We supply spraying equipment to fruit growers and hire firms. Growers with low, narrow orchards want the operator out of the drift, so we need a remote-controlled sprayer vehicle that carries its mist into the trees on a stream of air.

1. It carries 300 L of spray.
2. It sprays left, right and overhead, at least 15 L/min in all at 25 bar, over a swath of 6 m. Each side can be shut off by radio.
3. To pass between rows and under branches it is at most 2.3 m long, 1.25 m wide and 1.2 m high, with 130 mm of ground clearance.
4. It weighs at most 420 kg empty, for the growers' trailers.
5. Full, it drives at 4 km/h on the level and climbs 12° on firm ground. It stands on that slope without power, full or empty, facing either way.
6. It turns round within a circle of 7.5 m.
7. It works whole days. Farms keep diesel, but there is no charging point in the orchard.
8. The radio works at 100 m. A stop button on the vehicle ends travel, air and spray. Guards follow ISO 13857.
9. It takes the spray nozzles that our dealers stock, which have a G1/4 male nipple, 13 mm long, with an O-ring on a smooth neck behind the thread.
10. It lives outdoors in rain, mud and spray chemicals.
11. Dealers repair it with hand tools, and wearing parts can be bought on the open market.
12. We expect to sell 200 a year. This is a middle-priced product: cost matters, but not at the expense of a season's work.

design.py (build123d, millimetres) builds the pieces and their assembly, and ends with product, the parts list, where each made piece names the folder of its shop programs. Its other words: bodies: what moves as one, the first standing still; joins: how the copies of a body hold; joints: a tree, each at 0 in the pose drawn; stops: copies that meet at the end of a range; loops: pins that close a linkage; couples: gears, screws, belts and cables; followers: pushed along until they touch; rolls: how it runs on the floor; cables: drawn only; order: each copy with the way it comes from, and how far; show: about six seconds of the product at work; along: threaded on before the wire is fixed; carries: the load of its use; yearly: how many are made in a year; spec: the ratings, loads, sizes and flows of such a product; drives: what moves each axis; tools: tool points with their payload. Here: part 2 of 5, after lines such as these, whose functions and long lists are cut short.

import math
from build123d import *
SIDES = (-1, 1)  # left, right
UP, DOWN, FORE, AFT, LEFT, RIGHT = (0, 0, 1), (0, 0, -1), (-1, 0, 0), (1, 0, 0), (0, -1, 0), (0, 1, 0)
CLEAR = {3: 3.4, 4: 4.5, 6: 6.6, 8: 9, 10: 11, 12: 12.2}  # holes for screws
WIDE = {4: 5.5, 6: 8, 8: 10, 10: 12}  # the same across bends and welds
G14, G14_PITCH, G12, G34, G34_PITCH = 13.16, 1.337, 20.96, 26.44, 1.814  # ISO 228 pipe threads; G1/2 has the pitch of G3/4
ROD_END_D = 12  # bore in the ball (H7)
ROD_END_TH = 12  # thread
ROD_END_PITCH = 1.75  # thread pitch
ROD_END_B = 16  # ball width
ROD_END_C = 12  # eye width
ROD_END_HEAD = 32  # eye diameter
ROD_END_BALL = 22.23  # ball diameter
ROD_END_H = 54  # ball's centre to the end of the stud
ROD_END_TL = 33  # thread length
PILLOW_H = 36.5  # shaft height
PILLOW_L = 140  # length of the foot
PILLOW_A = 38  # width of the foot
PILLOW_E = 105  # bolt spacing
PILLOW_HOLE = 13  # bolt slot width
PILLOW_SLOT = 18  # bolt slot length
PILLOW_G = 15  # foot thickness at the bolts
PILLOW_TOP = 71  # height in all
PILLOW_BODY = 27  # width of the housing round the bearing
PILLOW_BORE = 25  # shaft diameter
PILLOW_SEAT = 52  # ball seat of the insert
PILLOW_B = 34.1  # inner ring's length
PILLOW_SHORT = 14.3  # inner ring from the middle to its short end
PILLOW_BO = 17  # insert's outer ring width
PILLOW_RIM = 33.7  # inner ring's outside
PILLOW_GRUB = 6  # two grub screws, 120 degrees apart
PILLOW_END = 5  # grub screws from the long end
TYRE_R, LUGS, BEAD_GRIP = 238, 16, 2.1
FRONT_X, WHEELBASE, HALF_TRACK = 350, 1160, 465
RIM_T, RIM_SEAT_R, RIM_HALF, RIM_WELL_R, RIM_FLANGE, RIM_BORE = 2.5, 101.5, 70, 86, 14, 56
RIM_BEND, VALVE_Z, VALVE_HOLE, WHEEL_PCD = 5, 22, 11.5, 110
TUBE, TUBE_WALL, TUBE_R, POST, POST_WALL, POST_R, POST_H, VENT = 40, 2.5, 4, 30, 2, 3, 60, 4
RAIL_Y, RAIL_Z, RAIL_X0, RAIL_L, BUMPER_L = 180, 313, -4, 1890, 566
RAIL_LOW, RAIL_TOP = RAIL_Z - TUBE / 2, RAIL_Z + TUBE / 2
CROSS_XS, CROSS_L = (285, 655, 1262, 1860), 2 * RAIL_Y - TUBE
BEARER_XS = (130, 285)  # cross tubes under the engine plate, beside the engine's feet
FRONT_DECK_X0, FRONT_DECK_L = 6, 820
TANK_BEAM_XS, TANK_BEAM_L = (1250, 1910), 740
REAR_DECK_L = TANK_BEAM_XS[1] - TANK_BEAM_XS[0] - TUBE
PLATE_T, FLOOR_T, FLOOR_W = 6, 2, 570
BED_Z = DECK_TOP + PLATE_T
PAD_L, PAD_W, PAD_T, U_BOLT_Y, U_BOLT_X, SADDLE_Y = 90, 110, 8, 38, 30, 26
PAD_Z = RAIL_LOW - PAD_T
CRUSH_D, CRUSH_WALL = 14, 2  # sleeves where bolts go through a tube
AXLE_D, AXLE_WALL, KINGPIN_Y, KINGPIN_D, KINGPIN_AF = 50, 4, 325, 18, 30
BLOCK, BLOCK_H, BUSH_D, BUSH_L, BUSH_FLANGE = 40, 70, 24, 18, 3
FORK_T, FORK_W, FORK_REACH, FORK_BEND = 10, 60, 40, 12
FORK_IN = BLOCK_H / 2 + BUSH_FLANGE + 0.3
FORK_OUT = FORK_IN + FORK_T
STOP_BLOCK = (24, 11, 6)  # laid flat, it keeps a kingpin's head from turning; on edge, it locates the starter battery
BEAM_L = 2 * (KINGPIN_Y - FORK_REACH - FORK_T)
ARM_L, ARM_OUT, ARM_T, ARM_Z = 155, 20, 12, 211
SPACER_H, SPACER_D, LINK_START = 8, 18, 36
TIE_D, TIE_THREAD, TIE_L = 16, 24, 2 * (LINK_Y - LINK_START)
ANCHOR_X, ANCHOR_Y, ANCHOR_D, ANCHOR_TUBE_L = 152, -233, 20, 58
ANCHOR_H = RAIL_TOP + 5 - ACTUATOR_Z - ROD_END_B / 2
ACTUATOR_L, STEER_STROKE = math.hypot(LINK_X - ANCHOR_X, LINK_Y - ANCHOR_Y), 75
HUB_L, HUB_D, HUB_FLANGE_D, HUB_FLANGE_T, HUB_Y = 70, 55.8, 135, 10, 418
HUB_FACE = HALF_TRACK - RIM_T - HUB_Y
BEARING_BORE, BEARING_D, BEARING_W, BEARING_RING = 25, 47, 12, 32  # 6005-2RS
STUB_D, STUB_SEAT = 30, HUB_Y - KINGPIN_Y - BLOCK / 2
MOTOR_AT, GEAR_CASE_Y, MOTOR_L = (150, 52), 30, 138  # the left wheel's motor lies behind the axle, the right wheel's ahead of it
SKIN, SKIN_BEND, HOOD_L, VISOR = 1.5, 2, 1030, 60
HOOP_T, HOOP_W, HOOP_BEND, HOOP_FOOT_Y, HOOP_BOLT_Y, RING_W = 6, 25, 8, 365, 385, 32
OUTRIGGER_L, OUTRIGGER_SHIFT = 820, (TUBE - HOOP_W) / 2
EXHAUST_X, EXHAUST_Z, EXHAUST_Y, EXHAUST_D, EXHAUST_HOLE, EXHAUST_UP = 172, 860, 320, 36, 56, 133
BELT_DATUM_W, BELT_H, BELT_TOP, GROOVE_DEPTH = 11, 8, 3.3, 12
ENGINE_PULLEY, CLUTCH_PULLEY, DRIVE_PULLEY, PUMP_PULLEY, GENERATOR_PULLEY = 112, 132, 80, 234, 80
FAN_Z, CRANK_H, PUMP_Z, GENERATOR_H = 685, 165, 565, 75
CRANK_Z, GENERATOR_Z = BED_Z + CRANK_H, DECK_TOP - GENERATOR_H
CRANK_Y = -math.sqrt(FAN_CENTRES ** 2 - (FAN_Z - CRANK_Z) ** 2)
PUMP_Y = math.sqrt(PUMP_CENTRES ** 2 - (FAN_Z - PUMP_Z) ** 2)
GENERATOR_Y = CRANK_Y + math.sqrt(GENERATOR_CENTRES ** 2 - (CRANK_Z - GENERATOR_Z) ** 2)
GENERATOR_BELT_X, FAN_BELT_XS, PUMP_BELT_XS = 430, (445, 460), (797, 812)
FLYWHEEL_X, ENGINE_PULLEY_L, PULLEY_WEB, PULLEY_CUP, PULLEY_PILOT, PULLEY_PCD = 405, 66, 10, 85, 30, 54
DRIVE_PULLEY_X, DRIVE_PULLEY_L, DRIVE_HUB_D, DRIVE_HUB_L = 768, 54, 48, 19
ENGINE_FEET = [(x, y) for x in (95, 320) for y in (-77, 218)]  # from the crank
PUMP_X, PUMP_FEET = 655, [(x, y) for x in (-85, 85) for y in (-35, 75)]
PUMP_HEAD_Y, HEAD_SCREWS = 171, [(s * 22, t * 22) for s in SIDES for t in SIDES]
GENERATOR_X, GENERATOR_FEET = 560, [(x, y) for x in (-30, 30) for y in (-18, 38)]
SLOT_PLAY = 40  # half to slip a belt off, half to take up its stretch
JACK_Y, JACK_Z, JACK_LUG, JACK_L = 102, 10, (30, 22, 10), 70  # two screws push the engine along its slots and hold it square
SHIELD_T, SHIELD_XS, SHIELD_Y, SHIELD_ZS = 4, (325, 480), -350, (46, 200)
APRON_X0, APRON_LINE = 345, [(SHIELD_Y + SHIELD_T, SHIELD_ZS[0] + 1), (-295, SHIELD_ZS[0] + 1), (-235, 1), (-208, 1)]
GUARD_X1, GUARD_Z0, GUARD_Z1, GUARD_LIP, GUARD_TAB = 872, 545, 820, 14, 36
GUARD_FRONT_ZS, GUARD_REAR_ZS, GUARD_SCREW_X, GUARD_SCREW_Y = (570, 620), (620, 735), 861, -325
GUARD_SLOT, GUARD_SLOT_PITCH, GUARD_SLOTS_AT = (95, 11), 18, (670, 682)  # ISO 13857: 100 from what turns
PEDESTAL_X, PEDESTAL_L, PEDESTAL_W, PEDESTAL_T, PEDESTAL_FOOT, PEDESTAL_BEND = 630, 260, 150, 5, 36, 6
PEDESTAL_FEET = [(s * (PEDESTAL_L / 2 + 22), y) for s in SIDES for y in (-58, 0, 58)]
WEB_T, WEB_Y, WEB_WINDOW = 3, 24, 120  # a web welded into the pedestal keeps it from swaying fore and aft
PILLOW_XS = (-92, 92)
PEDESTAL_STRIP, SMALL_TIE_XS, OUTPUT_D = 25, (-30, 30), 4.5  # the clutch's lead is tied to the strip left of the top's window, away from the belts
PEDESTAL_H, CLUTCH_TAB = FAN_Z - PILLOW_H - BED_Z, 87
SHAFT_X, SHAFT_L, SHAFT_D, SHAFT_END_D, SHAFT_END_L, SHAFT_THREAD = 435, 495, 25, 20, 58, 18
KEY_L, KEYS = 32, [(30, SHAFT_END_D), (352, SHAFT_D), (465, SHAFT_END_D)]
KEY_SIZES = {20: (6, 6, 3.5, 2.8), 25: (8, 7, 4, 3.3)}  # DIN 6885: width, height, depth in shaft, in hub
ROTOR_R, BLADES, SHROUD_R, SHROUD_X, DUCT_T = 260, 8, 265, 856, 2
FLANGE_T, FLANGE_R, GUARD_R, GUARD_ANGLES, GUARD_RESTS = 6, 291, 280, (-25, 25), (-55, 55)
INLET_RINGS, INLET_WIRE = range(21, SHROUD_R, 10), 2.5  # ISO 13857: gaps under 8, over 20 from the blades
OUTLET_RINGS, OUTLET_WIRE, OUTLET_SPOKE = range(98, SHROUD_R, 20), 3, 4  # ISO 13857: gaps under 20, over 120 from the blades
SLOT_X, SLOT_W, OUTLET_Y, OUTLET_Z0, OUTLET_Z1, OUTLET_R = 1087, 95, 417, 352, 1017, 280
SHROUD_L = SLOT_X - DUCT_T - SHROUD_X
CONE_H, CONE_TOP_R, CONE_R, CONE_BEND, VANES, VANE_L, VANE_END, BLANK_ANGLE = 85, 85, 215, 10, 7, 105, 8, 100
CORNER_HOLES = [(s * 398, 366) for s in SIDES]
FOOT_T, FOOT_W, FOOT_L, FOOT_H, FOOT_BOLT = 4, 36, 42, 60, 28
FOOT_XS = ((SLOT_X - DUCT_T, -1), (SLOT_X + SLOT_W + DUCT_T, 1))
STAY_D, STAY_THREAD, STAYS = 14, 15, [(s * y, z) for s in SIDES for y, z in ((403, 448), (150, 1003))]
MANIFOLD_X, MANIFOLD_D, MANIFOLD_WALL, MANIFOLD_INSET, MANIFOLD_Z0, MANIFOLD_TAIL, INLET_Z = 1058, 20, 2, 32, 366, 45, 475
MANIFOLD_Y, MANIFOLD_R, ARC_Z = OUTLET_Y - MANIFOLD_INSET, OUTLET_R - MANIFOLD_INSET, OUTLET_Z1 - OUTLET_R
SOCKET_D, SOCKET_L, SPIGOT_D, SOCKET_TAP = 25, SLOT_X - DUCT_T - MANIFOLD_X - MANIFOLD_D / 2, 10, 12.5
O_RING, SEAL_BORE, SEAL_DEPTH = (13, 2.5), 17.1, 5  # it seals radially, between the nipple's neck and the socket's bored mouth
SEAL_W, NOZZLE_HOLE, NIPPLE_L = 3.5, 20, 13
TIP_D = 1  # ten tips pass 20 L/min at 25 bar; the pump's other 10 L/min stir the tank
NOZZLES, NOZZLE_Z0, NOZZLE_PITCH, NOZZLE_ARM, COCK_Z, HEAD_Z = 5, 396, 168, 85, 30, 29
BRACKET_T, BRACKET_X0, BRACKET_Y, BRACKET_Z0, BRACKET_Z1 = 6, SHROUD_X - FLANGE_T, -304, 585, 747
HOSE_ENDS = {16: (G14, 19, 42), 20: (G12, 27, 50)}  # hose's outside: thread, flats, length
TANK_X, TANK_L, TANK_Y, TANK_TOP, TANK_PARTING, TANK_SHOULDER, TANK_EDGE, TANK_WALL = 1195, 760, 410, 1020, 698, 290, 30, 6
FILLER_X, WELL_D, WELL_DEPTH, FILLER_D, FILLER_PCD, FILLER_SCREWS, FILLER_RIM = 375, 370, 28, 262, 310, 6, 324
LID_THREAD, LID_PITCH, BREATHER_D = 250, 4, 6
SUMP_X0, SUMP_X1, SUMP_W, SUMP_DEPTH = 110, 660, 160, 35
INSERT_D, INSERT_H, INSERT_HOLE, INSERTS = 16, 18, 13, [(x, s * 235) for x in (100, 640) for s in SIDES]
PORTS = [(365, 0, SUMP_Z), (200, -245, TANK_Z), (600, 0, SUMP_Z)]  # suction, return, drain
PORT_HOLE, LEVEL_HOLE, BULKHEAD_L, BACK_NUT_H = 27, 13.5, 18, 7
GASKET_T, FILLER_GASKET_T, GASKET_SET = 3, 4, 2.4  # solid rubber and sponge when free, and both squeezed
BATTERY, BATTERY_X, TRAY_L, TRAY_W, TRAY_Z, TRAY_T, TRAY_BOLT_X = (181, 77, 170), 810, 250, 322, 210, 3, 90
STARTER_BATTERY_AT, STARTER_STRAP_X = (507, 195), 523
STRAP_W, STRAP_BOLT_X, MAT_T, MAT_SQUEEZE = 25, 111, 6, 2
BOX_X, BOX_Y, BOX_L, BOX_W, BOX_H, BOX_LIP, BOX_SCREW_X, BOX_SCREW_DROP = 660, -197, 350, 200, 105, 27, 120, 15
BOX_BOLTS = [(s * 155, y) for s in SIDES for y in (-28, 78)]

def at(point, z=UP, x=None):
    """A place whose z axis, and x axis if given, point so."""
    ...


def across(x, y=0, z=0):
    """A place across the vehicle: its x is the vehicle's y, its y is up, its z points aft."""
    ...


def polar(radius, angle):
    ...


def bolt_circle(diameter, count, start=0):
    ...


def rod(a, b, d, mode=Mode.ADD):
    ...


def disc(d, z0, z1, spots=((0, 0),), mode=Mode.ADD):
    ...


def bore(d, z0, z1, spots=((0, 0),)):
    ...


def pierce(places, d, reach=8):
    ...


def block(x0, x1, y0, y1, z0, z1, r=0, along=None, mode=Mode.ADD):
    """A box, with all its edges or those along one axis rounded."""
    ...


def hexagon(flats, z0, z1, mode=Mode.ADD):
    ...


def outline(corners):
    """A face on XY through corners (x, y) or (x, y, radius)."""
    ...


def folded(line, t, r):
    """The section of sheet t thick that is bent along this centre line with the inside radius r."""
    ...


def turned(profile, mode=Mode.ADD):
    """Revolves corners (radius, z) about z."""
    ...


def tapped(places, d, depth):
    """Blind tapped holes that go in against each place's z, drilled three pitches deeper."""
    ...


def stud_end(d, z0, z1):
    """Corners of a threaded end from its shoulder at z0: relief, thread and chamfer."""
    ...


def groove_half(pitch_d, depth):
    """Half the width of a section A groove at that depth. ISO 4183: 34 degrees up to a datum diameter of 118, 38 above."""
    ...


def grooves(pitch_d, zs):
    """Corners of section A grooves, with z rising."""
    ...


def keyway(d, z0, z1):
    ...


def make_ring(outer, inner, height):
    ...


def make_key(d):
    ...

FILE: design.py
def make_filler_ring():
    with BuildPart() as ring:
        turned([(118, -16), (FILLER_D / 2 - 1, -16), (FILLER_D / 2 - 1, 0), (FILLER_RIM / 2, 0), (FILLER_RIM / 2, 4), (136, 4), (136, 10),
                (LID_THREAD / 2, 10), (LID_THREAD / 2, -12), (118, -12)])
        bore(CLEAR[4], 0, 4, bolt_circle(FILLER_PCD, FILLER_SCREWS))
    return ring.part


def make_filler_gasket():
    with BuildPart() as gasket:
        add(make_ring(FILLER_RIM, FILLER_D, FILLER_GASKET_T))
        bore(4, 0, FILLER_GASKET_T, bolt_circle(FILLER_PCD, FILLER_SCREWS))
    return gasket.part


def make_tank_lid():
    with BuildPart() as cap:
        turned([(115, -8.8), (LID_THREAD / 2, -8.8), (LID_THREAD / 2, 10), (150, 10), (150, 17, 3), (30, 22), (30, 34, 4), (0, 34), (0, 18), (115, 13)])
        for k in range(4):  # grips
            extrude(Rot(0, 0, 30 + 90 * k) * (Plane.XZ * outline([(45, 18), (140, 15), (140, 21), (48, 42, 3)])), 7, both=True)
        bore(BREATHER_D, 10, 40)
    return cap.part


def make_basket():
    with BuildPart() as basket:
        turned([(0, -160), (100, -160), (116, -12), (124, -12), (124, -9), (114, -9), (98, -158), (0, -158)])
        with Locations((0, 0, -159)), GridLocations(14, 0, 9, 1):  # floor and wall are fine mesh
            Box(3, 140, 4, mode=Mode.SUBTRACT)
    return basket.part


def make_tank_insert():
    return make_ring(INSERT_D, 8, INSERT_H)


def make_hose_elbow(thread, hose, flange):
    """A bulkhead thread along -z and a barb along +x."""
    rise = hose + 6
    with BuildPart() as elbow:
        disc(thread, -BULKHEAD_L, rise + 0.7 * hose)
        disc(flange, 0, 2)
        hexagon(round(thread + 4), 2, 6)
        rod((0, 0, rise), (2 * hose + 8, 0, rise), hose)
        bore(0.75 * hose, -BULKHEAD_L, rise + 0.45 * hose)
        rod((0, 0, rise), (2 * hose + 8, 0, rise), 0.7 * hose, Mode.SUBTRACT)
    return elbow.part


def make_drain_fitting():
    with BuildPart() as drain:
        turned([(9, -BULKHEAD_L), (G34 / 2, -BULKHEAD_L), (G34 / 2, 0), (21, 0), (21, 2), (G34 / 2, 2), (G34 / 2, 9), (17, 9), (17, 26, 3), (0, 26), (0, 22), (9, 22)])
        block(-17, 17, -3, 3, 25, 38, 2)  # grip of the cap
    return drain.part


def make_hose_clip(d):
    width = 9 if d > 12 else 5
    with BuildPart() as clip:
        disc(d + 1.4, -width / 2, width / 2)
        rod((d / 2 + width / 2, -width, 0), (d / 2 + width / 2, width, 0), width - 1)
        bore(d, -width, width)
    return clip.part


def make_hose_end(d):
    """A swivel nipple along -z; its ferrule is crimped on a hose of that outside diameter."""
    nipple, flats, length = HOSE_ENDS[d]
    with BuildPart() as end:
        disc(nipple, -11, 16)
        if nipple == G14:  # its collar closes the O-ring's room
            disc(SEAL_BORE - 0.1, SEAL_W - SEAL_DEPTH, 0)
        hexagon(flats, 0, 10)
        disc(d + 4, 16, length)
        bore(d, 19, length)
        bore(d - 9, -11, length)
    return end.part


# ---------------------------------------------------------------- air outlet and spray bars

def nozzle_place(side, k):
    """Where a nozzle stands on the front plate (z aft, y toward its head)."""
    def spot(run):
        angle = math.degrees(max(run + NOZZLE_Z0 - ARC_Z, 0) / MANIFOLD_R)
        y, z = polar(MANIFOLD_R, angle)
        return Vector(SLOT_X, side * (MANIFOLD_Y - MANIFOLD_R + y), min(NOZZLE_Z0 + run, ARC_Z) + z)
    foot = spot(k * NOZZLE_PITCH)
    along = (spot(k * NOZZLE_PITCH + NOZZLE_ARM) - foot).normalized()
    return at(foot, AFT, along.cross(Vector(AFT)))


NOZZLE_AT = [(side, nozzle_place(side, k)) for side in SIDES for k in range(NOZZLES)]


def outlet_plate(opening):
    with BuildPart() as plate:
        extrude(outline([(-OUTLET_Y, OUTLET_Z0), (OUTLET_Y, OUTLET_Z0), (OUTLET_Y, OUTLET_Z1, OUTLET_R), (-OUTLET_Y, OUTLET_Z1, OUTLET_R)]), DUCT_T)
        bore(7, 0, DUCT_T, STAYS + CORNER_HOLES)
        bore(opening, 0, DUCT_T, [(0, FAN_Z)])
    return plate.part


def make_back_plate():
    return outlet_plate(2 * CONE_R)  # the cone closes the opening, and the full tank's wall has room in it


def make_front_plate():
    with BuildPart() as plate:
        add(outlet_plate(2 * SHROUD_R))
        bore(NOZZLE_HOLE, 0, DUCT_T, [(place.position.Y, place.position.Z) for _, place in NOZZLE_AT])
    return plate.part


def make_outlet_floor():
    with BuildPart() as floor:
        block(0, SLOT_W, -OUTLET_Y, OUTLET_Y, 0, DUCT_T)
        bore(10, 0, DUCT_T, [(SLOT_W / 2, 0)])  # drain
    return floor.part


def make_shroud():
    return make_ring(2 * (SHROUD_R + SKIN), 2 * SHROUD_R, SHROUD_L)


def guard_screws():
    return [polar(GUARD_R, turn + angle) for turn in (180, 0) for angle in GUARD_ANGLES]


def make_inlet_flange():
    with BuildPart() as flange:
        add(make_ring(2 * FLANGE_R, 2 * SHROUD_R, FLANGE_T))
        block(BRACKET_Y + BRACKET_T, -SHROUD_R, -60, 60, 0, FLANGE_T)  # seat of the valve bracket
        bore(6, 0, FLANGE_T, guard_screws())
    return flange.part


def make_blanking_plate():
    with BuildPart() as plate:
        section = outline([(SHROUD_R, 0), (SHROUD_R + SKIN, 0), (SHROUD_R + SKIN, SLOT_W), (SHROUD_R, SLOT_W)])
        revolve(Plane.XZ * section, Axis.Z, BLANK_ANGLE)
    return plate.part


CONE_LINE = [(6, SKIN / 2), (CONE_TOP_R, SKIN / 2), (CONE_R, CONE_H - SKIN / 2), (CONE_R + 15, CONE_H - SKIN / 2)]


def make_cone():
    with BuildPart() as cone:
        revolve(Plane.XZ * folded(CONE_LINE, SKIN, CONE_BEND), Axis.Z)
    return cone.part


def make_vane():
    """x runs aft from the slot's front, y outward from the fan's axis. Ahead of the vanes the shaft has room to slide aft out of the clutch."""
    tip = SLOT_W - CONE_H
    with BuildPart() as vane:
        corners = [(-VANE_L, 45), (tip, 45), (tip, CONE_TOP_R - 5), (-VANE_END, CONE_TOP_R + 15), (-VANE_END, SHROUD_R), (-VANE_L, SHROUD_R)]
        extrude(outline(corners), SKIN / 2, both=True)
    return vane.part


def make_outlet_guard():
    with BuildPart() as guard:
        for k in range(2 * VANES):  # every second spoke lies on a vane
            rod(*((*polar(r, 90 + 180 * k / VANES), OUTLET_SPOKE / 2) for r in (CONE_TOP_R + 15 - 5 * (k % 2), SHROUD_R - 0.01)), OUTLET_SPOKE)
        with Locations((0, 0, OUTLET_SPOKE + 1)):
            for radius in OUTLET_RINGS:
                Torus(radius, OUTLET_WIRE / 2)
    return guard.part


def make_outlet_foot():
    with BuildPart() as foot:
        extrude(Plane.XZ * folded([(FOOT_T / 2, FOOT_H), (FOOT_T / 2, FOOT_T / 2), (FOOT_L, FOOT_T / 2)], FOOT_T, FOOT_T), FOOT_W / 2, both=True)
        bore(WIDE[8], 0, FOOT_T, [(FOOT_BOLT, 0)])
    return foot.part


def make_stay():
    with BuildPart() as stay:
        disc(STAY_D, 0, SLOT_W)
        tapped([at((0, 0, 0), DOWN), Pos(0, 0, SLOT_W)], 6, STAY_THREAD)
    return stay.part


def manifold_ports(side):
    """Places on the tube's skin: five sockets aft, the inlet forward."""
    ports = [at((MANIFOLD_D / 2, p.position.Y, p.position.Z), AFT) for s, p in NOZZLE_AT if s == side]
    return [*ports, at((-MANIFOLD_D / 2, side * MANIFOLD_Y, INLET_Z), FORE)]


MANIFOLD_LINE = [(MANIFOLD_Y, MANIFOLD_Z0), (MANIFOLD_Y, ARC_Z + MANIFOLD_R), (MANIFOLD_Y - MANIFOLD_R - MANIFOLD_TAIL, ARC_Z + MANIFOLD_R)]


def make_right_manifold():
    with BuildPart() as manifold:
        with BuildLine():
            FilletPolyline([(0, y, z) for y, z in MANIFOLD_LINE], radius=MANIFOLD_R)
        with BuildSketch(Plane((0, MANIFOLD_Y, MANIFOLD_Z0))):
            Circle(MANIFOLD_D / 2)
            Circle(MANIFOLD_D / 2 - MANIFOLD_WALL, mode=Mode.SUBTRACT)
        sweep()
        pierce(manifold_ports(1), SPIGOT_D, 6)
    return manifold.part


def make_left_manifold():
    with BuildPart() as manifold:
        mirror(make_right_manifold(), Plane.XZ)
    return manifold.part


SOCKET_OUT = [(SPIGOT_D / 2 - 0.05, -3), (SPIGOT_D / 2 - 0.05, 0), (8.5, 0), (8.5, 3), (SOCKET_D / 2, 7), (SOCKET_D / 2, SOCKET_L)]
SOCKET_IN = [(SEAL_BORE / 2 + 0.4, SOCKET_L), (SEAL_BORE / 2, SOCKET_L - 1), (SEAL_BORE / 2, SOCKET_L - SEAL_DEPTH)]
PLUG_OUT = [(MANIFOLD_D / 2 - MANIFOLD_WALL - 0.2, -3), (MANIFOLD_D / 2 - MANIFOLD_WALL - 0.2, 0), (MANIFOLD_D / 2, 0), (MANIFOLD_D / 2, 3)]


def make_socket():
    with BuildPart() as socket:
        turned([(3, -3), *SOCKET_OUT, *SOCKET_IN, (G14 / 2, SOCKET_L - SEAL_DEPTH), (G14 / 2, SOCKET_L - SOCKET_TAP), (5.9, SOCKET_L - SOCKET_TAP), (5.9, 2), (3, 2)])
    return socket.part


def make_manifold_plug():
    with BuildPart() as plug:
        turned([(0, -3), *PLUG_OUT, (0, 3)])
    return plug.part


def make_nozzle_body():
    head = [(0, NOZZLE_ARM)]
    with BuildPart() as body:
        disc(G14, -NIPPLE_L, 0)
        disc(SEAL_BORE - 0.1, SEAL_W - SEAL_DEPTH - DUCT_T, 0)
        disc(SOCKET_D, 0, 2)
        hexagon(19, 2, 7)
        disc(17, 7, 60)
        rod((-12, 0, COCK_Z), (12, 0, COCK_Z), 22)
        rod((0, 0, 51), (0, NOZZLE_ARM, 51), 13)
        disc(19, HEAD_Z + 12, 60, head)
        disc(10, HEAD_Z - 12, HEAD_Z + 12, head)
        disc(16, HEAD_Z - 17, HEAD_Z - 12, head)
        rod((-12, 0, COCK_Z), (12, 0, COCK_Z), 12, Mode.SUBTRACT)
        bore(6, -NIPPLE_L, 55)
        rod((0, 0, 51), (0, NOZZLE_ARM, 51), 5, Mode.SUBTRACT)
        bore(6, HEAD_Z - 4, 55, head)
        rod((-6, NOZZLE_ARM, HEAD_Z), (6, NOZZLE_ARM, HEAD_Z), 5, Mode.SUBTRACT)
    return body.part


def make_nozzle_o_ring():
    inside, cord = O_RING
    with BuildPart() as ring:
        Torus((inside + cord) / 2, cord / 2)
    return ring.part


def make_nozzle_head():
    """It sprays along z and swivels about x."""
    with BuildPart() as head:
        rod((-12, 0, 0), (12, 0, 0), 19)
        turned([(0, 0), (6.5, 0), (6.5, 18), (10, 18), (10, 31), (5, 38), (0, 38)])
        rod((-12, 0, 0), (12, 0, 0), 10, Mode.SUBTRACT)
        bore(5, 0, 35)
        bore(TIP_D, 35, 38)  # ceramic tip
    return head.part


def make_nozzle_lever():
    """The cock's plug turns about z; it is open with the handle along x."""
    with BuildPart() as lever:
        turned([(0, -15), (8, -15), (8, -12), (6, -12), (6, 12), (8, 12), (8, 24), (0, 24)])
        extrude(Plane.XY.offset(23) * outline([(-10, -13, 3), (41, -11, 3), (41, 11, 3), (-10, 13, 3)]), 8)
        rod((-7, 0, 0), (7, 0, 0), 5, Mode.SUBTRACT)
    return lever.part


# ---------------------------------------------------------------- frame

def square_tube(length, holes=(), size=(TUBE, TUBE_WALL, TUBE_R), vent=False):
    """A tube about the origin, along x. Holes (x, d) go through along z; the vent is in the lower wall."""
    side, wall, r = size
    with BuildPart() as tube:
        with BuildSketch(Plane.YZ):
            RectangleRounded(side, side, r)
            RectangleRounded(side - 2 * wall, side - 2 * wall, r - wall, mode=Mode.SUBTRACT)
        extrude(amount=length / 2, both=True)
        for x, d in holes:
            bore(d, -side, side, [(x, 0)])
        if vent:
            bore(VENT, -side, 0)
    return tube.part


RAIL_X = RAIL_X0 + RAIL_L / 2
TRAY_BOLT_XS = [BATTERY_X + s * TRAY_BOLT_X for s in SIDES]
FOOT_BOLT_XS = [x + s * FOOT_BOLT for x, s in FOOT_XS]
RAIL_HOLES = [(x - RAIL_X, CRUSH_D) for x in TRAY_BOLT_XS + FOOT_BOLT_XS]
OUTRIGGER_HOLES = [(s * HOOP_BOLT_Y, OUTRIGGER_SHIFT) for s in SIDES]
ANCHOR_TUBE_Y = -RAIL_Y - TUBE / 2 - ANCHOR_TUBE_L / 2
ANCHOR_HOLES = [(ANCHOR_Y - ANCHOR_TUBE_Y, ANCHOR_D)]


def make_rail():
    return square_tube(RAIL_L, RAIL_HOLES)


def make_bumper():
    return square_tube(BUMPER_L)


def make_cross_tube():
    return square_tube(CROSS_L, vent=True)


def make_post():
    return square_tube(POST_H, size=(POST, POST_WALL, POST_R), vent=True)


def make_front_deck_rail():
    return square_tube(FRONT_DECK_L)


def make_rear_deck_rail():
    return square_tube(REAR_DECK_L, vent=True)


def make_tank_beam():
    return square_tube(TANK_BEAM_L)


def make_outrigger():
    with BuildPart() as tube:
        add(square_tube(OUTRIGGER_L))
        bore(CRUSH_D, -TUBE, TUBE, OUTRIGGER_HOLES)
    return tube.part


def make_anchor_tube():
    return square_tube(ANCHOR_TUBE_L, ANCHOR_HOLES)


def make_crush_sleeve():
    return make_ring(CRUSH_D, CRUSH_D - 2 * CRUSH_WALL, TUBE)


def slotted_plate(x0, x1, y0, y1, slots, d):
    """Its slots run across the vehicle, for tensioning the belts."""
    with BuildPart() as plate:
        block(x0, x1, y0, y1, 0, PLATE_T, 10, Axis.Z)
        with BuildSketch():
            with Locations(slots):
                SlotCenterToCenter(SLOT_PLAY, CLEAR[d], rotation=90)
        extrude(amount=PLATE_T, mode=Mode.SUBTRACT)
    return plate.part


ENGINE_BOLTS = [(x, CRANK_Y + y) for x, y in ENGINE_FEET]
PUMP_BOLTS = [(PUMP_X + x, PUMP_Y + y) for x, y in PUMP_FEET]
GENERATOR_BOLTS = [(GENERATOR_X + x, GENERATOR_Y + y) for x, y in GENERATOR_FEET]
PEDESTAL_BOLTS = [(PEDESTAL_X + x, y) for x, y in PEDESTAL_FEET]
BOX_TAPS = [(BOX_X + x, BOX_Y + y) for x, y in BOX_BOLTS]
STARTER_TAPS = [(STARTER_STRAP_X, STARTER_BATTERY_AT[1] + s * STRAP_BOLT_X) for s in SIDES]


def make_engine_plate():
    with BuildPart() as plate:
        add(slotted_plate(70, 342, -278, RAIL_Y + 10, ENGINE_BOLTS, 10))
        block(BEARER_XS[0] + TUBE / 2, BEARER_XS[1] - TUBE / 2, -145, 145, 0, PLATE_T, 20, Axis.Z, Mode.SUBTRACT)  # oil drain
    return plate.part


def make_jack_lug():
    width, height, t = JACK_LUG
    with BuildPart() as lug:
        extrude(outline([(-width / 2, 0), (width / 2, 0), (width / 2, height, 6), (-width / 2, height, 6)]), t)
        bore(8, 0, t, [(0, JACK_Z)])
    return lug.part


def make_machine_plate():
    with BuildPart() as plate:
        add(slotted_plate(455, 826, -242, 286, PUMP_BOLTS + [(x, y + SLOT_PLAY / 4) for x, y in GENERATOR_BOLTS], 8))
        block(STARTER_STRAP_X - 18, STARTER_STRAP_X + 18, 260, STARTER_BATTERY_AT[1] + TRAY_L / 2, 0, PLATE_T, 5, Axis.Z)
        bore(6, 0, PLATE_T, PEDESTAL_BOLTS + BOX_TAPS + STARTER_TAPS)
        block(PUMP_X - 50, PUMP_X + 50, RAIL_Y + 10, 320, 0, PLATE_T, 20, Axis.Z, Mode.SUBTRACT)  # the pump's oil drain
        window = [(615, -140), (745, -140), (745, 85), (698, 85), (698, 150), (612, 150), (612, 70), (510, 70), (510, 25), (615, 25)]  # air and cables
        extrude(outline([(x, y, 15) for x, y in window]), PLATE_T, mode=Mode.SUBTRACT)
        block(535, 785, -300, -RAIL_Y - TUBE / 2 - 2, 0, PLATE_T, 20, Axis.Z, Mode.SUBTRACT)  # room at the glands
        block(770, 900, RAIL_Y + 10, 320, 0, PLATE_T, 20, Axis.Z, Mode.SUBTRACT)
        block(PEDESTAL_X + PEDESTAL_L / 2 + PEDESTAL_FOOT, SHROUD_X, -95, 95, 0, PLATE_T, 10, Axis.Z, Mode.SUBTRACT)  # the impeller passes here
    return plate.part


SHIELD_TAPS = [at((SHIELD_XS[1], GUARD_SCREW_Y, z - BED_Z), AFT) for z in GUARD_FRONT_ZS]


def make_belt_shield():
    """It stands between the left wheel arch and the flywheel with its belts."""
    (x0, x1), (low, top), t = SHIELD_XS, SHIELD_ZS, SHIELD_T / 2
    side = [(-130, 0), (-130, 30), (-305, top), (SHIELD_Y, top), (SHIELD_Y, low), (-295, low), (-235, 0)]  # the belts come off over its slope
    with BuildPart() as shield:
        extrude(folded([(x0 + t, -292), (x0 + t, SHIELD_Y + t), (x1 - t, SHIELD_Y + t), (x1 - t, side[0][0])], SHIELD_T, SHIELD_T), top)
        extrude(Plane.YZ * outline(side), x1, mode=Mode.INTERSECT)
        pierce(SHIELD_TAPS, 6)
    return shield.part


def make_shield_apron():
    """It closes the belt shield from below."""
    with BuildPart() as apron:
        extrude(Plane.YZ.offset(APRON_X0) * folded(APRON_LINE, SKIN, SKIN_BEND), SHIELD_XS[1] - 2 * SHIELD_T - APRON_X0)
    return apron.part


def make_belt_guard():
    """A slotted wall that parts the wheel arch and the service door from shaft and belts. x runs aft, y up, z outward."""
    x0, t, relief = SHIELD_XS[1], SKIN / 2, 8
    with BuildPart() as guard:
        block(x0 + relief, GUARD_X1, GUARD_Z0 + relief, GUARD_Z1 - relief, 0, SKIN)
        tab = folded([(x0 + t, GUARD_TAB), (x0 + t, t), (x0 + relief, t)], SKIN, SKIN_BEND)
        extrude(Plane.XZ.offset(relief - GUARD_Z1) * tab, GUARD_Z1 - GUARD_Z0 - 2 * relief)
        for z, s, x1 in ((GUARD_Z0, 1, 735), (GUARD_Z1, -1, 835)):  # lips
            extrude(Plane.YZ.offset(x0 + 2 * relief) * folded([(z + s * t, s * GUARD_LIP), (z + s * t, t), (z + s * relief, t)], SKIN, SKIN_BEND), x1 - x0 - 2 * relief)
        with BuildSketch():
            with Locations(GUARD_SLOTS_AT), GridLocations(GUARD_SLOT_PITCH, GUARD_SLOT[0] + 15, 14, 2):
                SlotOverall(*GUARD_SLOT, rotation=90)
        extrude(amount=SKIN, mode=Mode.SUBTRACT)
        bore(WIDE[6], 0, SKIN, [(GUARD_SCREW_X, z) for z in GUARD_REAR_ZS])
        pierce([at((x0, z, BRACKET_Y - GUARD_SCREW_Y), AFT) for z in GUARD_FRONT_ZS], WIDE[6])
    return guard.part


def make_tank_floor():
    with BuildPart() as floor:
        block(TANK_BEAM_XS[0] - TANK_X - 8, TANK_BEAM_XS[1] - TANK_X + 8, -FLOOR_W / 2, FLOOR_W / 2, 0, FLOOR_T, 10, Axis.Z)
        bore(INSERT_HOLE, 0, FLOOR_T, INSERTS)  # wide, for the tank grows with heat
        block(SUMP_X0 - 9, SUMP_X1 + 9, -SUMP_W / 2 - 9, SUMP_W / 2 + 9, 0, FLOOR_T, 25, Axis.Z, Mode.SUBTRACT)
        x, y, _ = PORTS[1]  # the tank is lifted out with its elbow on
        block(x - 54, x + 25, y - 25, y + 25, 0, FLOOR_T, 20, Axis.Z, Mode.SUBTRACT)
    return floor.part


def make_axle_pad():
    with BuildPart() as pad:
        block(-PAD_L / 2, PAD_L / 2, -PAD_W / 2, PAD_W / 2, 0, PAD_T, 8, Axis.Z)
        bore(WIDE[10], 0, PAD_T, [(s * U_BOLT_X, t * U_BOLT_Y) for s in SIDES for t in SIDES])
    return pad.part


def tie(reach, v0, v1, r):
    """A strap round a frame tube and what lies along its face toward x."""
    h = TUBE / 2
    inside = outline([(-h, -h, TUBE_R), (h, -h, TUBE_R), (h + reach, v0, r), (h + reach, v1, r), (h, h, TUBE_R), (-h, h, TUBE_R)])
    with BuildPart() as strap:
        with BuildSketch():
            add(inside)
            offset(amount=1.3)
            add(inside, mode=Mode.SUBTRACT)
        extrude(amount=2.4, both=True)
        block(-h - 6, -h - 0.5, -4, 4, -4, 4)
    return strap.part


def make_cable_tie():
    return tie(11.5, -1, 14, 3)


def make_hose_tie():
    return tie(26, -10, 10, 12)


def make_small_cable_tie():
    """A strap round the pedestal's strip and the lead along its edge, toward x."""
    h = PEDESTAL_T / 2
    inside = outline([(-PEDESTAL_STRIP, -h), (OUTPUT_D, -h, OUTPUT_D / 2), (OUTPUT_D, h, OUTPUT_D / 2), (-PEDESTAL_STRIP, h)])
    with BuildPart() as strap:
        with BuildSketch():
            add(inside)
            offset(amount=1.3)
            add(inside, mode=Mode.SUBTRACT)
        extrude(amount=2.4, both=True)
        block(-8, 0, h + 0.5, h + 6, -4, 4)
    return strap.part


U_BOLT_H = RAIL_LOW - TYRE_R + 16


def make_u_bolt():
    with BuildPart() as bolt:
        with BuildLine(Plane.XZ):
            Line((-U_BOLT_X, U_BOLT_H), (-U_BOLT_X, 0))
            ThreePointArc((-U_BOLT_X, 0), (0, -U_BOLT_X), (U_BOLT_X, 0))
            Line((U_BOLT_X, 0), (U_BOLT_X, U_BOLT_H))
        with BuildSketch(Plane((-U_BOLT_X, 0, U_BOLT_H))):
            Circle(5)
        sweep()
    return bolt.part


# ---------------------------------------------------------------- front beam and steering

def make_front_beam():
    with BuildPart() as beam:
        add(make_ring(AXLE_D, AXLE_D - 2 * AXLE_WALL, BEAM_L))
        pierce([at((AXLE_D / 2, 0, BEAM_L / 2), AFT)], VENT)
    return beam.part


def make_saddle():
    with BuildPart() as saddle:
        block(-32, 32, 10, PAD_Z - TYRE_R, -PAD_T / 2, PAD_T / 2)
        bore(AXLE_D, -PAD_T, PAD_T)
    return saddle.part


def make_fork():
    """About the kingpin, y outward."""
    back, high = -FORK_REACH - FORK_T / 2, FORK_IN + FORK_T / 2
    with BuildPart() as fork:
        extrude(Plane.YZ * folded([(FORK_W / 2, high), (back, high), (back, -high), (FORK_W / 2, -high)], FORK_T, FORK_BEND), FORK_W / 2, both=True)
        fillet(fork.edges().filter_by(Axis.Z).group_by(Axis.Y)[-1], FORK_W / 2 - 5)
        bore(KINGPIN_D, -FORK_OUT, FORK_OUT)
    return fork.part


def make_stop_block():
    length, width, t = STOP_BLOCK
    with BuildPart() as stop:
        block(-length / 2, length / 2, -width, 0, 0, t, 2, Axis.Z)
    return stop.part


def make_knuckle_block():
    with BuildPart() as knuckle:
        Box(BLOCK, BLOCK, BLOCK_H)
        Hole(BUSH_D / 2)
        chamfer(knuckle.edges().filter_by(GeomType.CIRCLE), 0.5)
    return knuckle.part


def make_kingpin_bush():
    with BuildPart() as bush:
        disc(30, 0, BUSH_FLANGE)
        disc(BUSH_D + 0.04, BUSH_FLANGE - BUSH_L, 0)
        bore(KINGPIN_D + 0.02, -BUSH_L, BUSH_L)
    return bush.part


KINGPIN_L, KINGPIN_HEAD = 2 * FORK_OUT, 8

KINGPIN = [(KINGPIN_D / 2 - 0.03, 0), (KINGPIN_D / 2 - 0.03, KINGPIN_L - 1), (KINGPIN_D / 2 - 1, KINGPIN_L), *stud_end(12, KINGPIN_L, KINGPIN_L + 22)]
STUB_L = STUB_SEAT + HUB_L - 1
STUB = [(STUB_D / 2, 0), (STUB_D / 2, STUB_SEAT - 4), (14.5, STUB_SEAT), (BEARING_BORE / 2 - 0.005, STUB_SEAT), (BEARING_BORE / 2 - 0.005, STUB_L - 1),
        (BEARING_BORE / 2 - 1, STUB_L), *stud_end(16, STUB_L, STUB_L + 28)]
ANCHOR = [(ANCHOR_D / 2, 0), (ANCHOR_D / 2, ANCHOR_H - 6), (7.5, ANCHOR_H), (5.98, ANCHOR_H), (5.98, ANCHOR_H + ROD_END_B - 3.5),
          *stud_end(12, ANCHOR_H + ROD_END_B - 3.5, ANCHOR_H + ROD_END_B + 18)]
HUB = [(HUB_D / 2 - 1, 0), (HUB_D / 2, 1), (HUB_D / 2, HUB_FACE - HUB_FLANGE_T - 4), (HUB_D / 2 + 4, HUB_FACE - HUB_FLANGE_T),
       (HUB_FLANGE_D / 2, HUB_FACE - HUB_FLANGE_T), (HUB_FLANGE_D / 2, HUB_FACE), (HUB_D / 2, HUB_FACE), (HUB_D / 2, HUB_L - 1), (HUB_D / 2 - 1, HUB_L)]
HUB_SEAT = [(BEARING_D / 2 + 0.5, 0), (BEARING_D / 2 - 0.01, 0.5), (BEARING_D / 2 - 0.01, BEARING_W), (20.5, BEARING_W)]  # N7


def make_kingpin():
    with BuildPart() as pin:
        hexagon(KINGPIN_AF, -KINGPIN_HEAD, 0)
        turned([(0, 0), *KINGPIN])
    return pin.part


def make_stub_axle():
    with BuildPart() as stub:
        turned([(0, 0), *STUB])
    return stub.part


def make_anchor_post():
    with BuildPart() as post:
        turned([(0, 0), *ANCHOR])
    return post.part


def make_steering_arm():
    """Its inner edge would meet the fork at 32 degrees; the actuator's stroke ends at 30."""
    with BuildPart() as arm:
        tip = -ARM_L - 16
        corners = [(-BLOCK / 2, -16), (-55, -16), (tip, ARM_OUT - 14, 13), (tip, ARM_OUT + 16, 13), (-BLOCK / 2, BLOCK / 2)]
        extrude(outline(corners), ARM_T / 2, both=True)
        bore(CLEAR[12], -ARM_T, ARM_T, [(-ARM_L, ARM_OUT)])
    return arm.part


def make_hub():
    with BuildPart() as hub:
        turned([*HUB, *((r, HUB_L - z) for r, z in HUB_SEAT), *HUB_SEAT[::-1]])
        bore(10, 0, HUB_L, bolt_circle(WHEEL_PCD, 4, 45))
    return hub.part


SLEEVE = (35, 26, HUB_L - 2 * BEARING_W)  # wider than the inner rings, but 0.3 clear of the seals round them; the bearings' balls keep the hub from sliding off
LINK_SPACER = (SPACER_D, 12.5, SPACER_H)


def make_bearing_outer_ring():
    with BuildPart() as ring:
        add(make_ring(BEARING_D, BEARING_RING + 0.1, BEARING_W))
        bore(41, 0, 0.3)  # the seals lie a little deep
        bore(41, BEARING_W - 0.3, BEARING_W)
    return ring.part


def make_bearing_sleeve():
    return make_ring(*SLEEVE)


def make_link_spacer():
    return make_ring(*LINK_SPACER)


def make_tie_rod():
    with BuildPart() as tie:
        disc(TIE_D, 0, TIE_L)
        tapped([at((0, 0, 0), DOWN), Pos(0, 0, TIE_L)], 12, TIE_THREAD)
    return tie.part


def make_rod_end_body():
    with BuildPart() as body:
        with Locations(Location((0, 0, 0), (90, 0, 0))):
            Cylinder(ROD_END_HEAD / 2, ROD_END_C)
        fillet(body.edges().filter_by(GeomType.CIRCLE), ROD_END_C * 0.15)
        with BuildSketch(Plane.XZ):  # half of the neck and stud, turned about z
            with BuildLine():
                Polyline((0, -ROD_END_BALL / 4 - ROD_END_HEAD / 4), (ROD_END_TH * 0.58, -ROD_END_BALL / 4 - ROD_END_HEAD / 4), (ROD_END_TH * 0.56, -ROD_END_HEAD / 2 - ROD_END_PITCH), (ROD_END_TH / 2, ROD_END_TL - ROD_END_H), (ROD_END_TH / 2, ROD_END_PITCH - ROD_END_H), (ROD_END_TH / 2 - ROD_END_PITCH * 0.7, -ROD_END_H), (0, -ROD_END_H), close=True)
            make_face()
        revolve(axis=Axis.Z)
        with Locations(Location((0, ROD_END_C / 2, 0), (90, 0, 0)), Location((0, -ROD_END_C / 2, 0), (90, 0, 0))):
            Cylinder(ROD_END_BALL * 0.35 + ROD_END_HEAD * 0.15, ROD_END_C * 0.1, mode=Mode.SUBTRACT)  # the race lies a little below the eye's faces
        Sphere(ROD_END_BALL / 2 + 0.03, mode=Mode.SUBTRACT)
    return body.part


def make_rod_end_ball():
    with BuildPart() as ball:
        Sphere(ROD_END_BALL / 2)
        Box(ROD_END_BALL, ROD_END_B, ROD_END_BALL, mode=Mode.INTERSECT)
        with Locations(Location((0, 0, 0), (90, 0, 0))):
            Cylinder(ROD_END_D / 2, ROD_END_B, mode=Mode.SUBTRACT)
    return ball.part


def make_steering_actuator_housing():
    """z runs from the rod's eye to the housing's; the motor lies toward x."""
    tail = ACTUATOR_L - LINK_START
    with BuildPart() as housing:
        block(-21, 21, -21, 21, 150, 420, 9, Axis.Z)
        block(-26, 80, -27, 27, 420, 462, 26, Axis.Z)
        disc(56, 215, 305, [(52, 0)])
        disc(50, 305, 335, [(52, 0)])
        disc(56, 335, 420, [(52, 0)])
        block(-34, -21, -10, 10, 190, 400)  # potentiometer
        disc(20, 462, tail)
        bore(20.2, 150, 415)
        bore(12, tail - 22, tail)
    return housing.part


def make_steering_actuator_rod():
    with BuildPart() as push:
        disc(20, LINK_START, 335)
        bore(12, LINK_START, LINK_START + 22)
    return push.part


# ---------------------------------------------------------------- rear axle

def make_rear_axle_housing():
    x, z = MOTOR_AT
    with BuildPart() as housing:
        rod((0, -435, 0), (0, 435, 0), AXLE_D)
        for s in SIDES:  # a gear case for each wheel
            rod((0, s * GEAR_CASE_Y, 0), (0, s * 112, 0), 160)
            rod((0, s * 64, 0), (0, s * 76, 0), 176)
            with BuildSketch(Plane.XZ.offset(-s * GEAR_CASE_Y)):
                SlotCenterPoint((-s * x / 2, z / 2), (-s * x, z), 124)
            extrude(amount=-s * 74)
            rod((0, s * 385, 0), (0, s * 442, 0), 74)  # wheel bearing and lip seal
            block(-22, 22, s * RAIL_Y - 31, s * RAIL_Y + 31, 0, PAD_Z - TYRE_R)
            rod((0, s * 115, 0), (0, s * 442, 0), 28.1, Mode.SUBTRACT)
            rod((0, s * 399.9, 0), (0, s * 430.1, 0), 44.1, Mode.SUBTRACT)
    return housing.part


def make_traction_motor():
    with BuildPart() as motor:
        turned([(0, 0), (66, 0), (66, 14), (60, 14), (60, 122), (66, 122), (66, MOTOR_L, 5), (0, MOTOR_L)])
        with Locations((0, 0, 68)), PolarLocations(61, 18):
            Box(8, 4, 108)
    return motor.part


def make_parking_brake():
    with BuildPart() as brake:
        turned([(0, 0), (62, 0), (62, 8), (56, 8), (56, 14), (62, 14), (62, 42, 4), (0, 42)])
    return brake.part


def make_half_shaft():
    face = HALF_TRACK - RIM_T
    with BuildPart() as shaft:
        turned([(0, 118), (14, 118), (14, 400), (22, 400), (22, 430), (14, 430), (14, 444), (26, face - HUB_FLANGE_T), (HUB_FLANGE_D / 2, face - HUB_FLANGE_T),
                (HUB_FLANGE_D / 2, face), (HUB_D / 2, face), (HUB_D / 2, face + 14), (HUB_D / 2 - 3, face + 17), (0, face + 17)])
        bore(10, 0, face, bolt_circle(WHEEL_PCD, 4, 45))
    return shaft.part


# ---------------------------------------------------------------- engine, about its crank's axis

def make_engine_block():
    exhaust_z, exhaust_y = EXHAUST_Z - CRANK_Z, EXHAUST_Y - CRANK_Y
    with BuildPart() as engine:
        block(78, 337, -97, 238, -CRANK_H, 15 - CRANK_H, 14, Axis.Z)
        block(116, 299, -105, 225, 5 - CRANK_H, 112, 40, Axis.X)
        cover = [(-88, -100, 60), (212, -112, 30), (222, 82, 60), (-88, 82, 80)]
        extrude(Plane.YZ.offset(50) * outline(cover), 66)
        fillet(engine.faces().sort_by(Axis.X)[0].edges(), 8)
        for y, z in ((-60, -55), (-50, 40), (60, 66), (180, 56), (200, -50), (120, -94), (20, -90)):
            rod((45, y, z), (50, y, z), 13)
        rod((36, -CRANK_Y, 10), (50, -CRANK_Y, 10), 76)  # starting dog
        rod((18, -CRANK_Y, 10), (36, -CRANK_Y, 10), 52)
        rod((18, -CRANK_Y, 10), (34, -CRANK_Y, 10), 45, Mode.SUBTRACT)
        rod((20, -CRANK_Y, 10), (36, -CRANK_Y, 10), 22)
        block(140, 275, 225, 368, -62, 112, 24, Axis.Y)  # cylinder, head and rocker cover
        block(132, 283, 368, 436, -68, 72, 18, Axis.Y)
        block(155, 260, 420, 486, -46, 50, 14)
        block(100, 292, 192, 362, 95, 290, 16)  # cooling hopper
        disc(78, 280, 322, [(148, 265)])
        bore(68, 230, 322, [(148, 265)])
        rod((275, 402, 30), (345, 402, 30), 40)  # air cleaner
        disc(44, 5, 100, [(345, 402)])
        disc(96, 100, 205, [(345, 402)])
        disc(108, 150, 160, [(345, 402)])
        with BuildLine():
            FilletPolyline((EXHAUST_X, 402, 60), (EXHAUST_X, 402, exhaust_z), (EXHAUST_X, exhaust_y, exhaust_z), radius=45)
        with BuildSketch(Plane((EXHAUST_X, 402, 60))):
            Circle(23)
            Circle(EXHAUST_D / 2, mode=Mode.SUBTRACT)
        sweep()
        rod((299, 0, 0), (340, 0, 0), 110)
        rod((125, 0, 0), (340, 0, 0), 45.1, Mode.SUBTRACT)
        rod((169.9, 0, 0), (245.1, 0, 0), 150, Mode.SUBTRACT)
        bore(WIDE[10], -CRANK_H, 15 - CRANK_H, ENGINE_FEET)
    return engine.part


def make_fuel_tank():
    with BuildPart() as tank:
        block(82, 312, -112, 184, 112, 296, 34)
        disc(50, 285, 308, [(142, 75)])
        disc(68, 308, 326, [(142, 75)])
    return tank.part


STARTER_AT = across(335, -153, 82)


def make_starter_motor():
    """Its pinion is thrown aft into the ring gear on the flywheel's rim."""
    with BuildPart() as starter:
        turned([(0, -140), (34, -140, 6), (34, -25), (20, -12), (13, -12), (13, 6), (0, 6)])
        disc(38, -105, -30, [(-12, 48)])  # solenoid and relay
        block(0, 48, -42, -12, -70, -38)
    return starter.part


def make_engine_knob(d):
    with BuildPart() as knob:
        turned([(0, 0), (0.3 * d, 0), (0.3 * d, 10), (d / 2, 10), (d / 2, 22, 3), (0, 22)])
        block(-0.4 * d, 0.4 * d, -2, 2, 22, 28)
    return knob.part


def make_crankshaft():
    with BuildPart() as crank:
        x = FLYWHEEL_X
        turned([(0, 128), (22.5, 128), (22.5, 170), (70, 170), (70, 245), (22.5, 245), (22.5, x - 60), (160, x - 60, 4), (160, x, 4), (122, x),
                (114, x - 28), (68, x - 28), (60, x), (PULLEY_PILOT / 2 - 0.03, x), (PULLEY_PILOT / 2 - 0.03, x + 7), (PULLEY_PILOT / 2 - 1, x + 8), (0, x + 8)])
        bore(8, x - 20, x, bolt_circle(PULLEY_PCD, 3))
    return crank.part


def make_belt(d1, d2, centres):
    """Pulley 1 turns about z at the origin, pulley 2 at x = centres."""
    a = math.asin((d1 - d2) / 2 / centres)
    top1, top2 = (d1 / 2 * math.sin(a), d1 / 2 * math.cos(a)), (centres + d2 / 2 * math.sin(a), d2 / 2 * math.cos(a))
    wide, low = (groove_half(min(d1, d2), depth) for depth in (0, BELT_H))  # as bent round the smaller pulley
    with BuildPart() as loop:
        with BuildLine() as pitch_line:
            Line(top1, top2)
            ThreePointArc(top2, (centres + d2 / 2, 0), (top2[0], -top2[1]))
            Line((top2[0], -top2[1]), (top1[0], -top1[1]))
            ThreePointArc((top1[0], -top1[1]), (-d1 / 2, 0), top1)
        with BuildSketch(Plane(origin=(*top1, 0), x_dir=(math.sin(a), math.cos(a), 0), z_dir=(math.cos(a), -math.sin(a), 0))):
            Polygon((BELT_TOP, -wide), (BELT_TOP, wide), (BELT_TOP - BELT_H, low), (BELT_TOP - BELT_H, -low), align=None)
        sweep(path=pitch_line.wire())
    return loop.part


ENGINE_GROOVES = [x - FLYWHEEL_X for x in (GENERATOR_BELT_X, *FAN_BELT_XS)]
DRIVE_GROOVES = [x - DRIVE_PULLEY_X for x in PUMP_BELT_XS]
DRIVE_BORE, SET_SCREW_Z = SHAFT_D + 0.02, 10


def make_engine_pulley():
    rim = ENGINE_PULLEY / 2 + BELT_TOP
    with BuildPart() as pulley:
        turned([(PULLEY_PILOT / 2, 0), (rim, 0), *grooves(ENGINE_PULLEY, ENGINE_GROOVES), (rim, ENGINE_PULLEY_L),
                (PULLEY_CUP / 2, ENGINE_PULLEY_L), (PULLEY_CUP / 2, PULLEY_WEB), (PULLEY_PILOT / 2, PULLEY_WEB)])
        bore(CLEAR[8], 0, PULLEY_WEB, bolt_circle(PULLEY_PCD, 3))
    return pulley.part


def make_drive_pulley():
    rim = DRIVE_PULLEY / 2 + BELT_TOP
    with BuildPart() as pulley:
        turned([(DRIVE_BORE / 2, 0), (DRIVE_HUB_D / 2, 0), (DRIVE_HUB_D / 2, DRIVE_HUB_L), (rim, DRIVE_HUB_L), *grooves(DRIVE_PULLEY, DRIVE_GROOVES),
                (rim, DRIVE_PULLEY_L), (DRIVE_BORE / 2, DRIVE_PULLEY_L)])
        keyway(SHAFT_D, 0, DRIVE_PULLEY_L)
        rod((0, 0, SET_SCREW_Z), (DRIVE_HUB_D, 0, SET_SCREW_Z), 6, Mode.SUBTRACT)
    return pulley.part


SHAFT_END = [(SHAFT_END_D / 2 - 1, 0), (SHAFT_END_D / 2 - 0.01, 1), (SHAFT_END_D / 2 - 0.01, SHAFT_END_L), (SHAFT_D / 2 - 0.5, SHAFT_END_L), (SHAFT_D / 2, SHAFT_END_L + 0.5)]
KEY_AT = [at((d / 2 - KEY_SIZES[d][2], 0, z), AFT, UP) for z, d in KEYS]


def make_fan_shaft():
    with BuildPart() as shaft:
        turned([(0, 0), *SHAFT_END, *((r, SHAFT_L - z) for r, z in SHAFT_END[::-1]), (0, SHAFT_L)])
        add([place * make_key(d) for place, (_, d) in zip(KEY_AT, KEYS)], mode=Mode.SUBTRACT)
        tapped([at((0, 0, 0), DOWN), Pos(0, 0, SHAFT_L)], 8, SHAFT_THREAD)
    return shaft.part


def make_pillow_housing():
    hub = PILLOW_TOP - PILLOW_H
    with BuildPart() as housing:
        with BuildSketch():
            RectangleRounded(PILLOW_L, PILLOW_A, 0.3 * PILLOW_A)
        extrude(amount=PILLOW_G)
        fillet(housing.edges().group_by(Axis.Z)[-1], 2)
        with BuildSketch(Plane.XZ):
            with Locations((0, PILLOW_H)):
                Circle(hub)
            Polygon((-1.12 * hub, 0.5 * PILLOW_G), (1.12 * hub, 0.5 * PILLOW_G), (hub, PILLOW_H), (-hub, PILLOW_H), align=None)
        extrude(amount=PILLOW_BODY / 2, both=True)
        split(bisect_by=Plane.XY)  # nothing hangs below the foot
        with Locations(Pos(0, 0, PILLOW_H) * Rot(0, 40, 0)):  # the grease nipple
            Cylinder(3.5, hub + 3, align=(Align.CENTER, Align.CENTER, Align.MIN))
            Cylinder(2.2, hub + 7, align=(Align.CENTER, Align.CENTER, Align.MIN))
        with Locations((0, 0, PILLOW_H)):
            Sphere(PILLOW_SEAT / 2 + 0.2, mode=Mode.SUBTRACT)  # the insert swivels in this seat
        with Locations((0, PILLOW_BODY / 2, PILLOW_H)):
            Box(PILLOW_BO + 0.6, PILLOW_BODY, PILLOW_SEAT + 0.4, mode=Mode.SUBTRACT)  # the insert goes in here, turned on edge
        Box(1.7 * hub, PILLOW_A - 14, 0.6 * PILLOW_G, mode=Mode.SUBTRACT)  # hollow below
        with BuildSketch():
            with Locations((-PILLOW_E / 2, 0), (PILLOW_E / 2, 0)):
                SlotOverall(PILLOW_SLOT, PILLOW_HOLE)
        extrude(amount=PILLOW_G, mode=Mode.SUBTRACT)
    return housing.part


def make_pillow_outer_ring():
    with BuildPart() as ring:
        Sphere(PILLOW_SEAT / 2)
        Cylinder(PILLOW_SEAT, PILLOW_BO, mode=Mode.INTERSECT)
        Cylinder(PILLOW_RIM / 2 + 0.05, PILLOW_BO, mode=Mode.SUBTRACT)
        with Locations((0, 0, -PILLOW_BO / 2), (0, 0, PILLOW_BO / 2)):
            Cylinder(0.2 * PILLOW_RIM + 0.3 * PILLOW_SEAT, 2.4, mode=Mode.SUBTRACT)  # the seals lie a little deep
    return Location((0, 0, PILLOW_H), (90, 0, 0)) * ring.part


INSERT_AT = Location((0, PILLOW_SHORT, PILLOW_H), (90, 0, 0))
GRUB_AT = [Rot(0, 0, turn) * at((PILLOW_BORE / 2, 0, PILLOW_B - PILLOW_END), AFT) for turn in (30, 150)]


def make_pillow_inner_ring():
    with BuildPart() as ring:
        Cylinder(PILLOW_RIM / 2, PILLOW_B, align=(Align.CENTER, Align.CENTER, Align.MIN))
        chamfer(ring.edges().filter_by(GeomType.CIRCLE), 0.6)
        Cylinder(PILLOW_BORE / 2, 3 * PILLOW_B, mode=Mode.SUBTRACT)
        pierce(GRUB_AT, PILLOW_GRUB)
    return INSERT_AT * ring.part


def make_pedestal():
    x, t = PEDESTAL_L / 2 - PEDESTAL_T / 2, PEDESTAL_T / 2
    half = [(PEDESTAL_L / 2 + PEDESTAL_FOOT, t), (x, t), (x, PEDESTAL_H - t)]
    with BuildPart() as pedestal:
        extrude(Plane.XZ * folded([*half, *((-a, b) for a, b in half[::-1])], PEDESTAL_T, PEDESTAL_BEND), PEDESTAL_W / 2, both=True)
        bore(WIDE[6], 0, PEDESTAL_T, PEDESTAL_FEET)
        pierce([Pos(a, s * PILLOW_E / 2, PEDESTAL_H) for a in PILLOW_XS for s in SIDES], CLEAR[10])
        pierce([at((-x, 0, FAN_Z - BED_Z - CLUTCH_TAB), FORE)], CLEAR[8])
        block(-55, 55, PEDESTAL_STRIP - PEDESTAL_W / 2, 10, PEDESTAL_H - PEDESTAL_T, PEDESTAL_H, 20, Axis.Z, Mode.SUBTRACT)
    return pedestal.part


def make_pedestal_web():
    x, top = PEDESTAL_L / 2 - PEDESTAL_T, PEDESTAL_H - PEDESTAL_T
    half = [(x, 15), (x, top - 10), (x - 10, top)]
    with BuildPart() as web:
        extrude(outline([*half, *((-a, b) for a, b in half[::-1])]), WEB_T)
        bore(WEB_WINDOW, 0, WEB_T, [(0, (15 + top) / 2)])
    return web.part


def make_clutch_pulley():
    rim, zs = CLUTCH_PULLEY / 2 + BELT_TOP, [x - SHAFT_X for x in FAN_BELT_XS]
    with BuildPart() as pulley:
        turned([(SHAFT_END_D / 2, -1), (52, -1), (52, 1), (rim, 1), *grooves(CLUTCH_PULLEY, zs), (rim, 34), (20, 34), (20, SHAFT_END_L), (SHAFT_END_D / 2, SHAFT_END_L)])
        keyway(SHAFT_END_D, -1, SHAFT_END_L)
    return pulley.part


def make_clutch_coil():
    face = PEDESTAL_X - PEDESTAL_L / 2 - SHAFT_X
    with BuildPart() as coil:
        disc(108, 34.5, face)
        block(-14, 14, -CLUTCH_TAB - 14, 0, face - 3, face, 8, Axis.Z)
        bore(40.1, 0, face)
        bore(WIDE[8], 0, face, [(0, -CLUTCH_TAB)])
    return coil.part


def make_rotor_hub():
    with BuildPart() as hub:
        end = SHAFT_END_L + 1
        turned([(SHAFT_END_D / 2, 0), (24, 0), (26, 24), (74, 24), (76, 0), (82, 0), (82, end), (76, end), (74, 32), (26, 32), (24, end), (SHAFT_END_D / 2, end)])
        keyway(SHAFT_END_D, 0, end)
    return hub.part


def make_rotor_blade():
    with BuildPart() as blade:
        for radius, chord, thick, pitch in ((70, 56, 9, 48), (165, 96, 7, 33), (ROTOR_R + 2, 122, 4, 23)):
            with BuildSketch(Plane.YZ.offset(radius)):
                Ellipse(chord / 2, thick / 2, rotation=-pitch)
        loft()
        disc(2 * ROTOR_R, -50, 50, mode=Mode.INTERSECT)
        bore(164, -50, 50)
    return blade.part


def make_guard_half():
    with BuildPart() as guard:
        for radius in INLET_RINGS:
            add(Rot(0, 0, math.degrees(3 / radius) - 90) * Solid.revolve(Plane.XZ * Pos(radius, -3.8) * Face(Wire.make_circle(INLET_WIRE / 2)), 180 - 2 * math.degrees(3 / radius), Axis.Z))
        spoke = outline([(19, -3), (GUARD_R - 12, -3), (GUARD_R - 8, -8), (GUARD_R + 8, -8, 5), (GUARD_R + 8, 8, 5), (GUARD_R - 8, 8), (GUARD_R - 12, 3), (19, 3)])
        extrude([Rot(0, 0, angle) * spoke for angle in GUARD_ANGLES + GUARD_RESTS], -3)
        bore(7, -3, 0, [polar(GUARD_R, angle) for angle in GUARD_ANGLES])
    return guard.part


def make_pump_crankcase():
    low = BED_Z - PUMP_Z
    with BuildPart() as case:
        block(-72, 72, -56, 104, -62, 56, 30, Axis.X)
        for y in range(-20, 71, 15):
            block(-66, 66, y - 2, y + 2, 50, 66)
        rod((-86, 0, 0), (104, 0, 0), 72)
        for s in SIDES:
            block(s * 60 - 6, s * 60 + 6, -40, 84, low, -40)
            block(s * 77 - 23, s * 77 + 23, -52, 92, low, low + 8, 8, Axis.Z)
        for x in (-44, 0, 44):  # three plungers
            rod((x, 100, 0), (x, 160, 0), 30)
        for x, z in HEAD_SCREWS:
            rod((x, 95, z), (x, 142, z), 16)
            rod((x, 124, z), (x, 142, z), 8, Mode.SUBTRACT)
        rod((-70, 0, 0), (104, 0, 0), 22.1, Mode.SUBTRACT)
        rod((-56.1, 0, 0), (56.1, 0, 0), 60, Mode.SUBTRACT)
        bore(CLEAR[8], low, low + 8, PUMP_FEET)
    return case.part


def make_pump_head():
    with BuildPart() as head:
        block(-74, 74, 142, 200, -40, 42, 10, Axis.X)
        for x in (-44, 0, 44):  # valve caps
            rod((x, 200, 0), (x, 210, 0), 28)
            rod((x, 142, 0), (x, 160, 0), 30, Mode.SUBTRACT)
        disc(30, 42, 62, [(0, PUMP_HEAD_Y)])
        with Locations((0, PUMP_HEAD_Y, 106)):  # air chamber
            Cylinder(36, 88)
        fillet(head.edges().group_by(Axis.Z)[-1], 20)
        disc(30, 42, 56, [(58, PUMP_HEAD_Y)])  # pressure port
        bore(G12, 42, 56, [(58, PUMP_HEAD_Y)])
        disc(19, -72, -40, [(0, PUMP_HEAD_Y)])  # suction barb
        pierce([at((x, PUMP_HEAD_Y, z), RIGHT) for x, z in HEAD_SCREWS], CLEAR[8], 30)
    return head.part
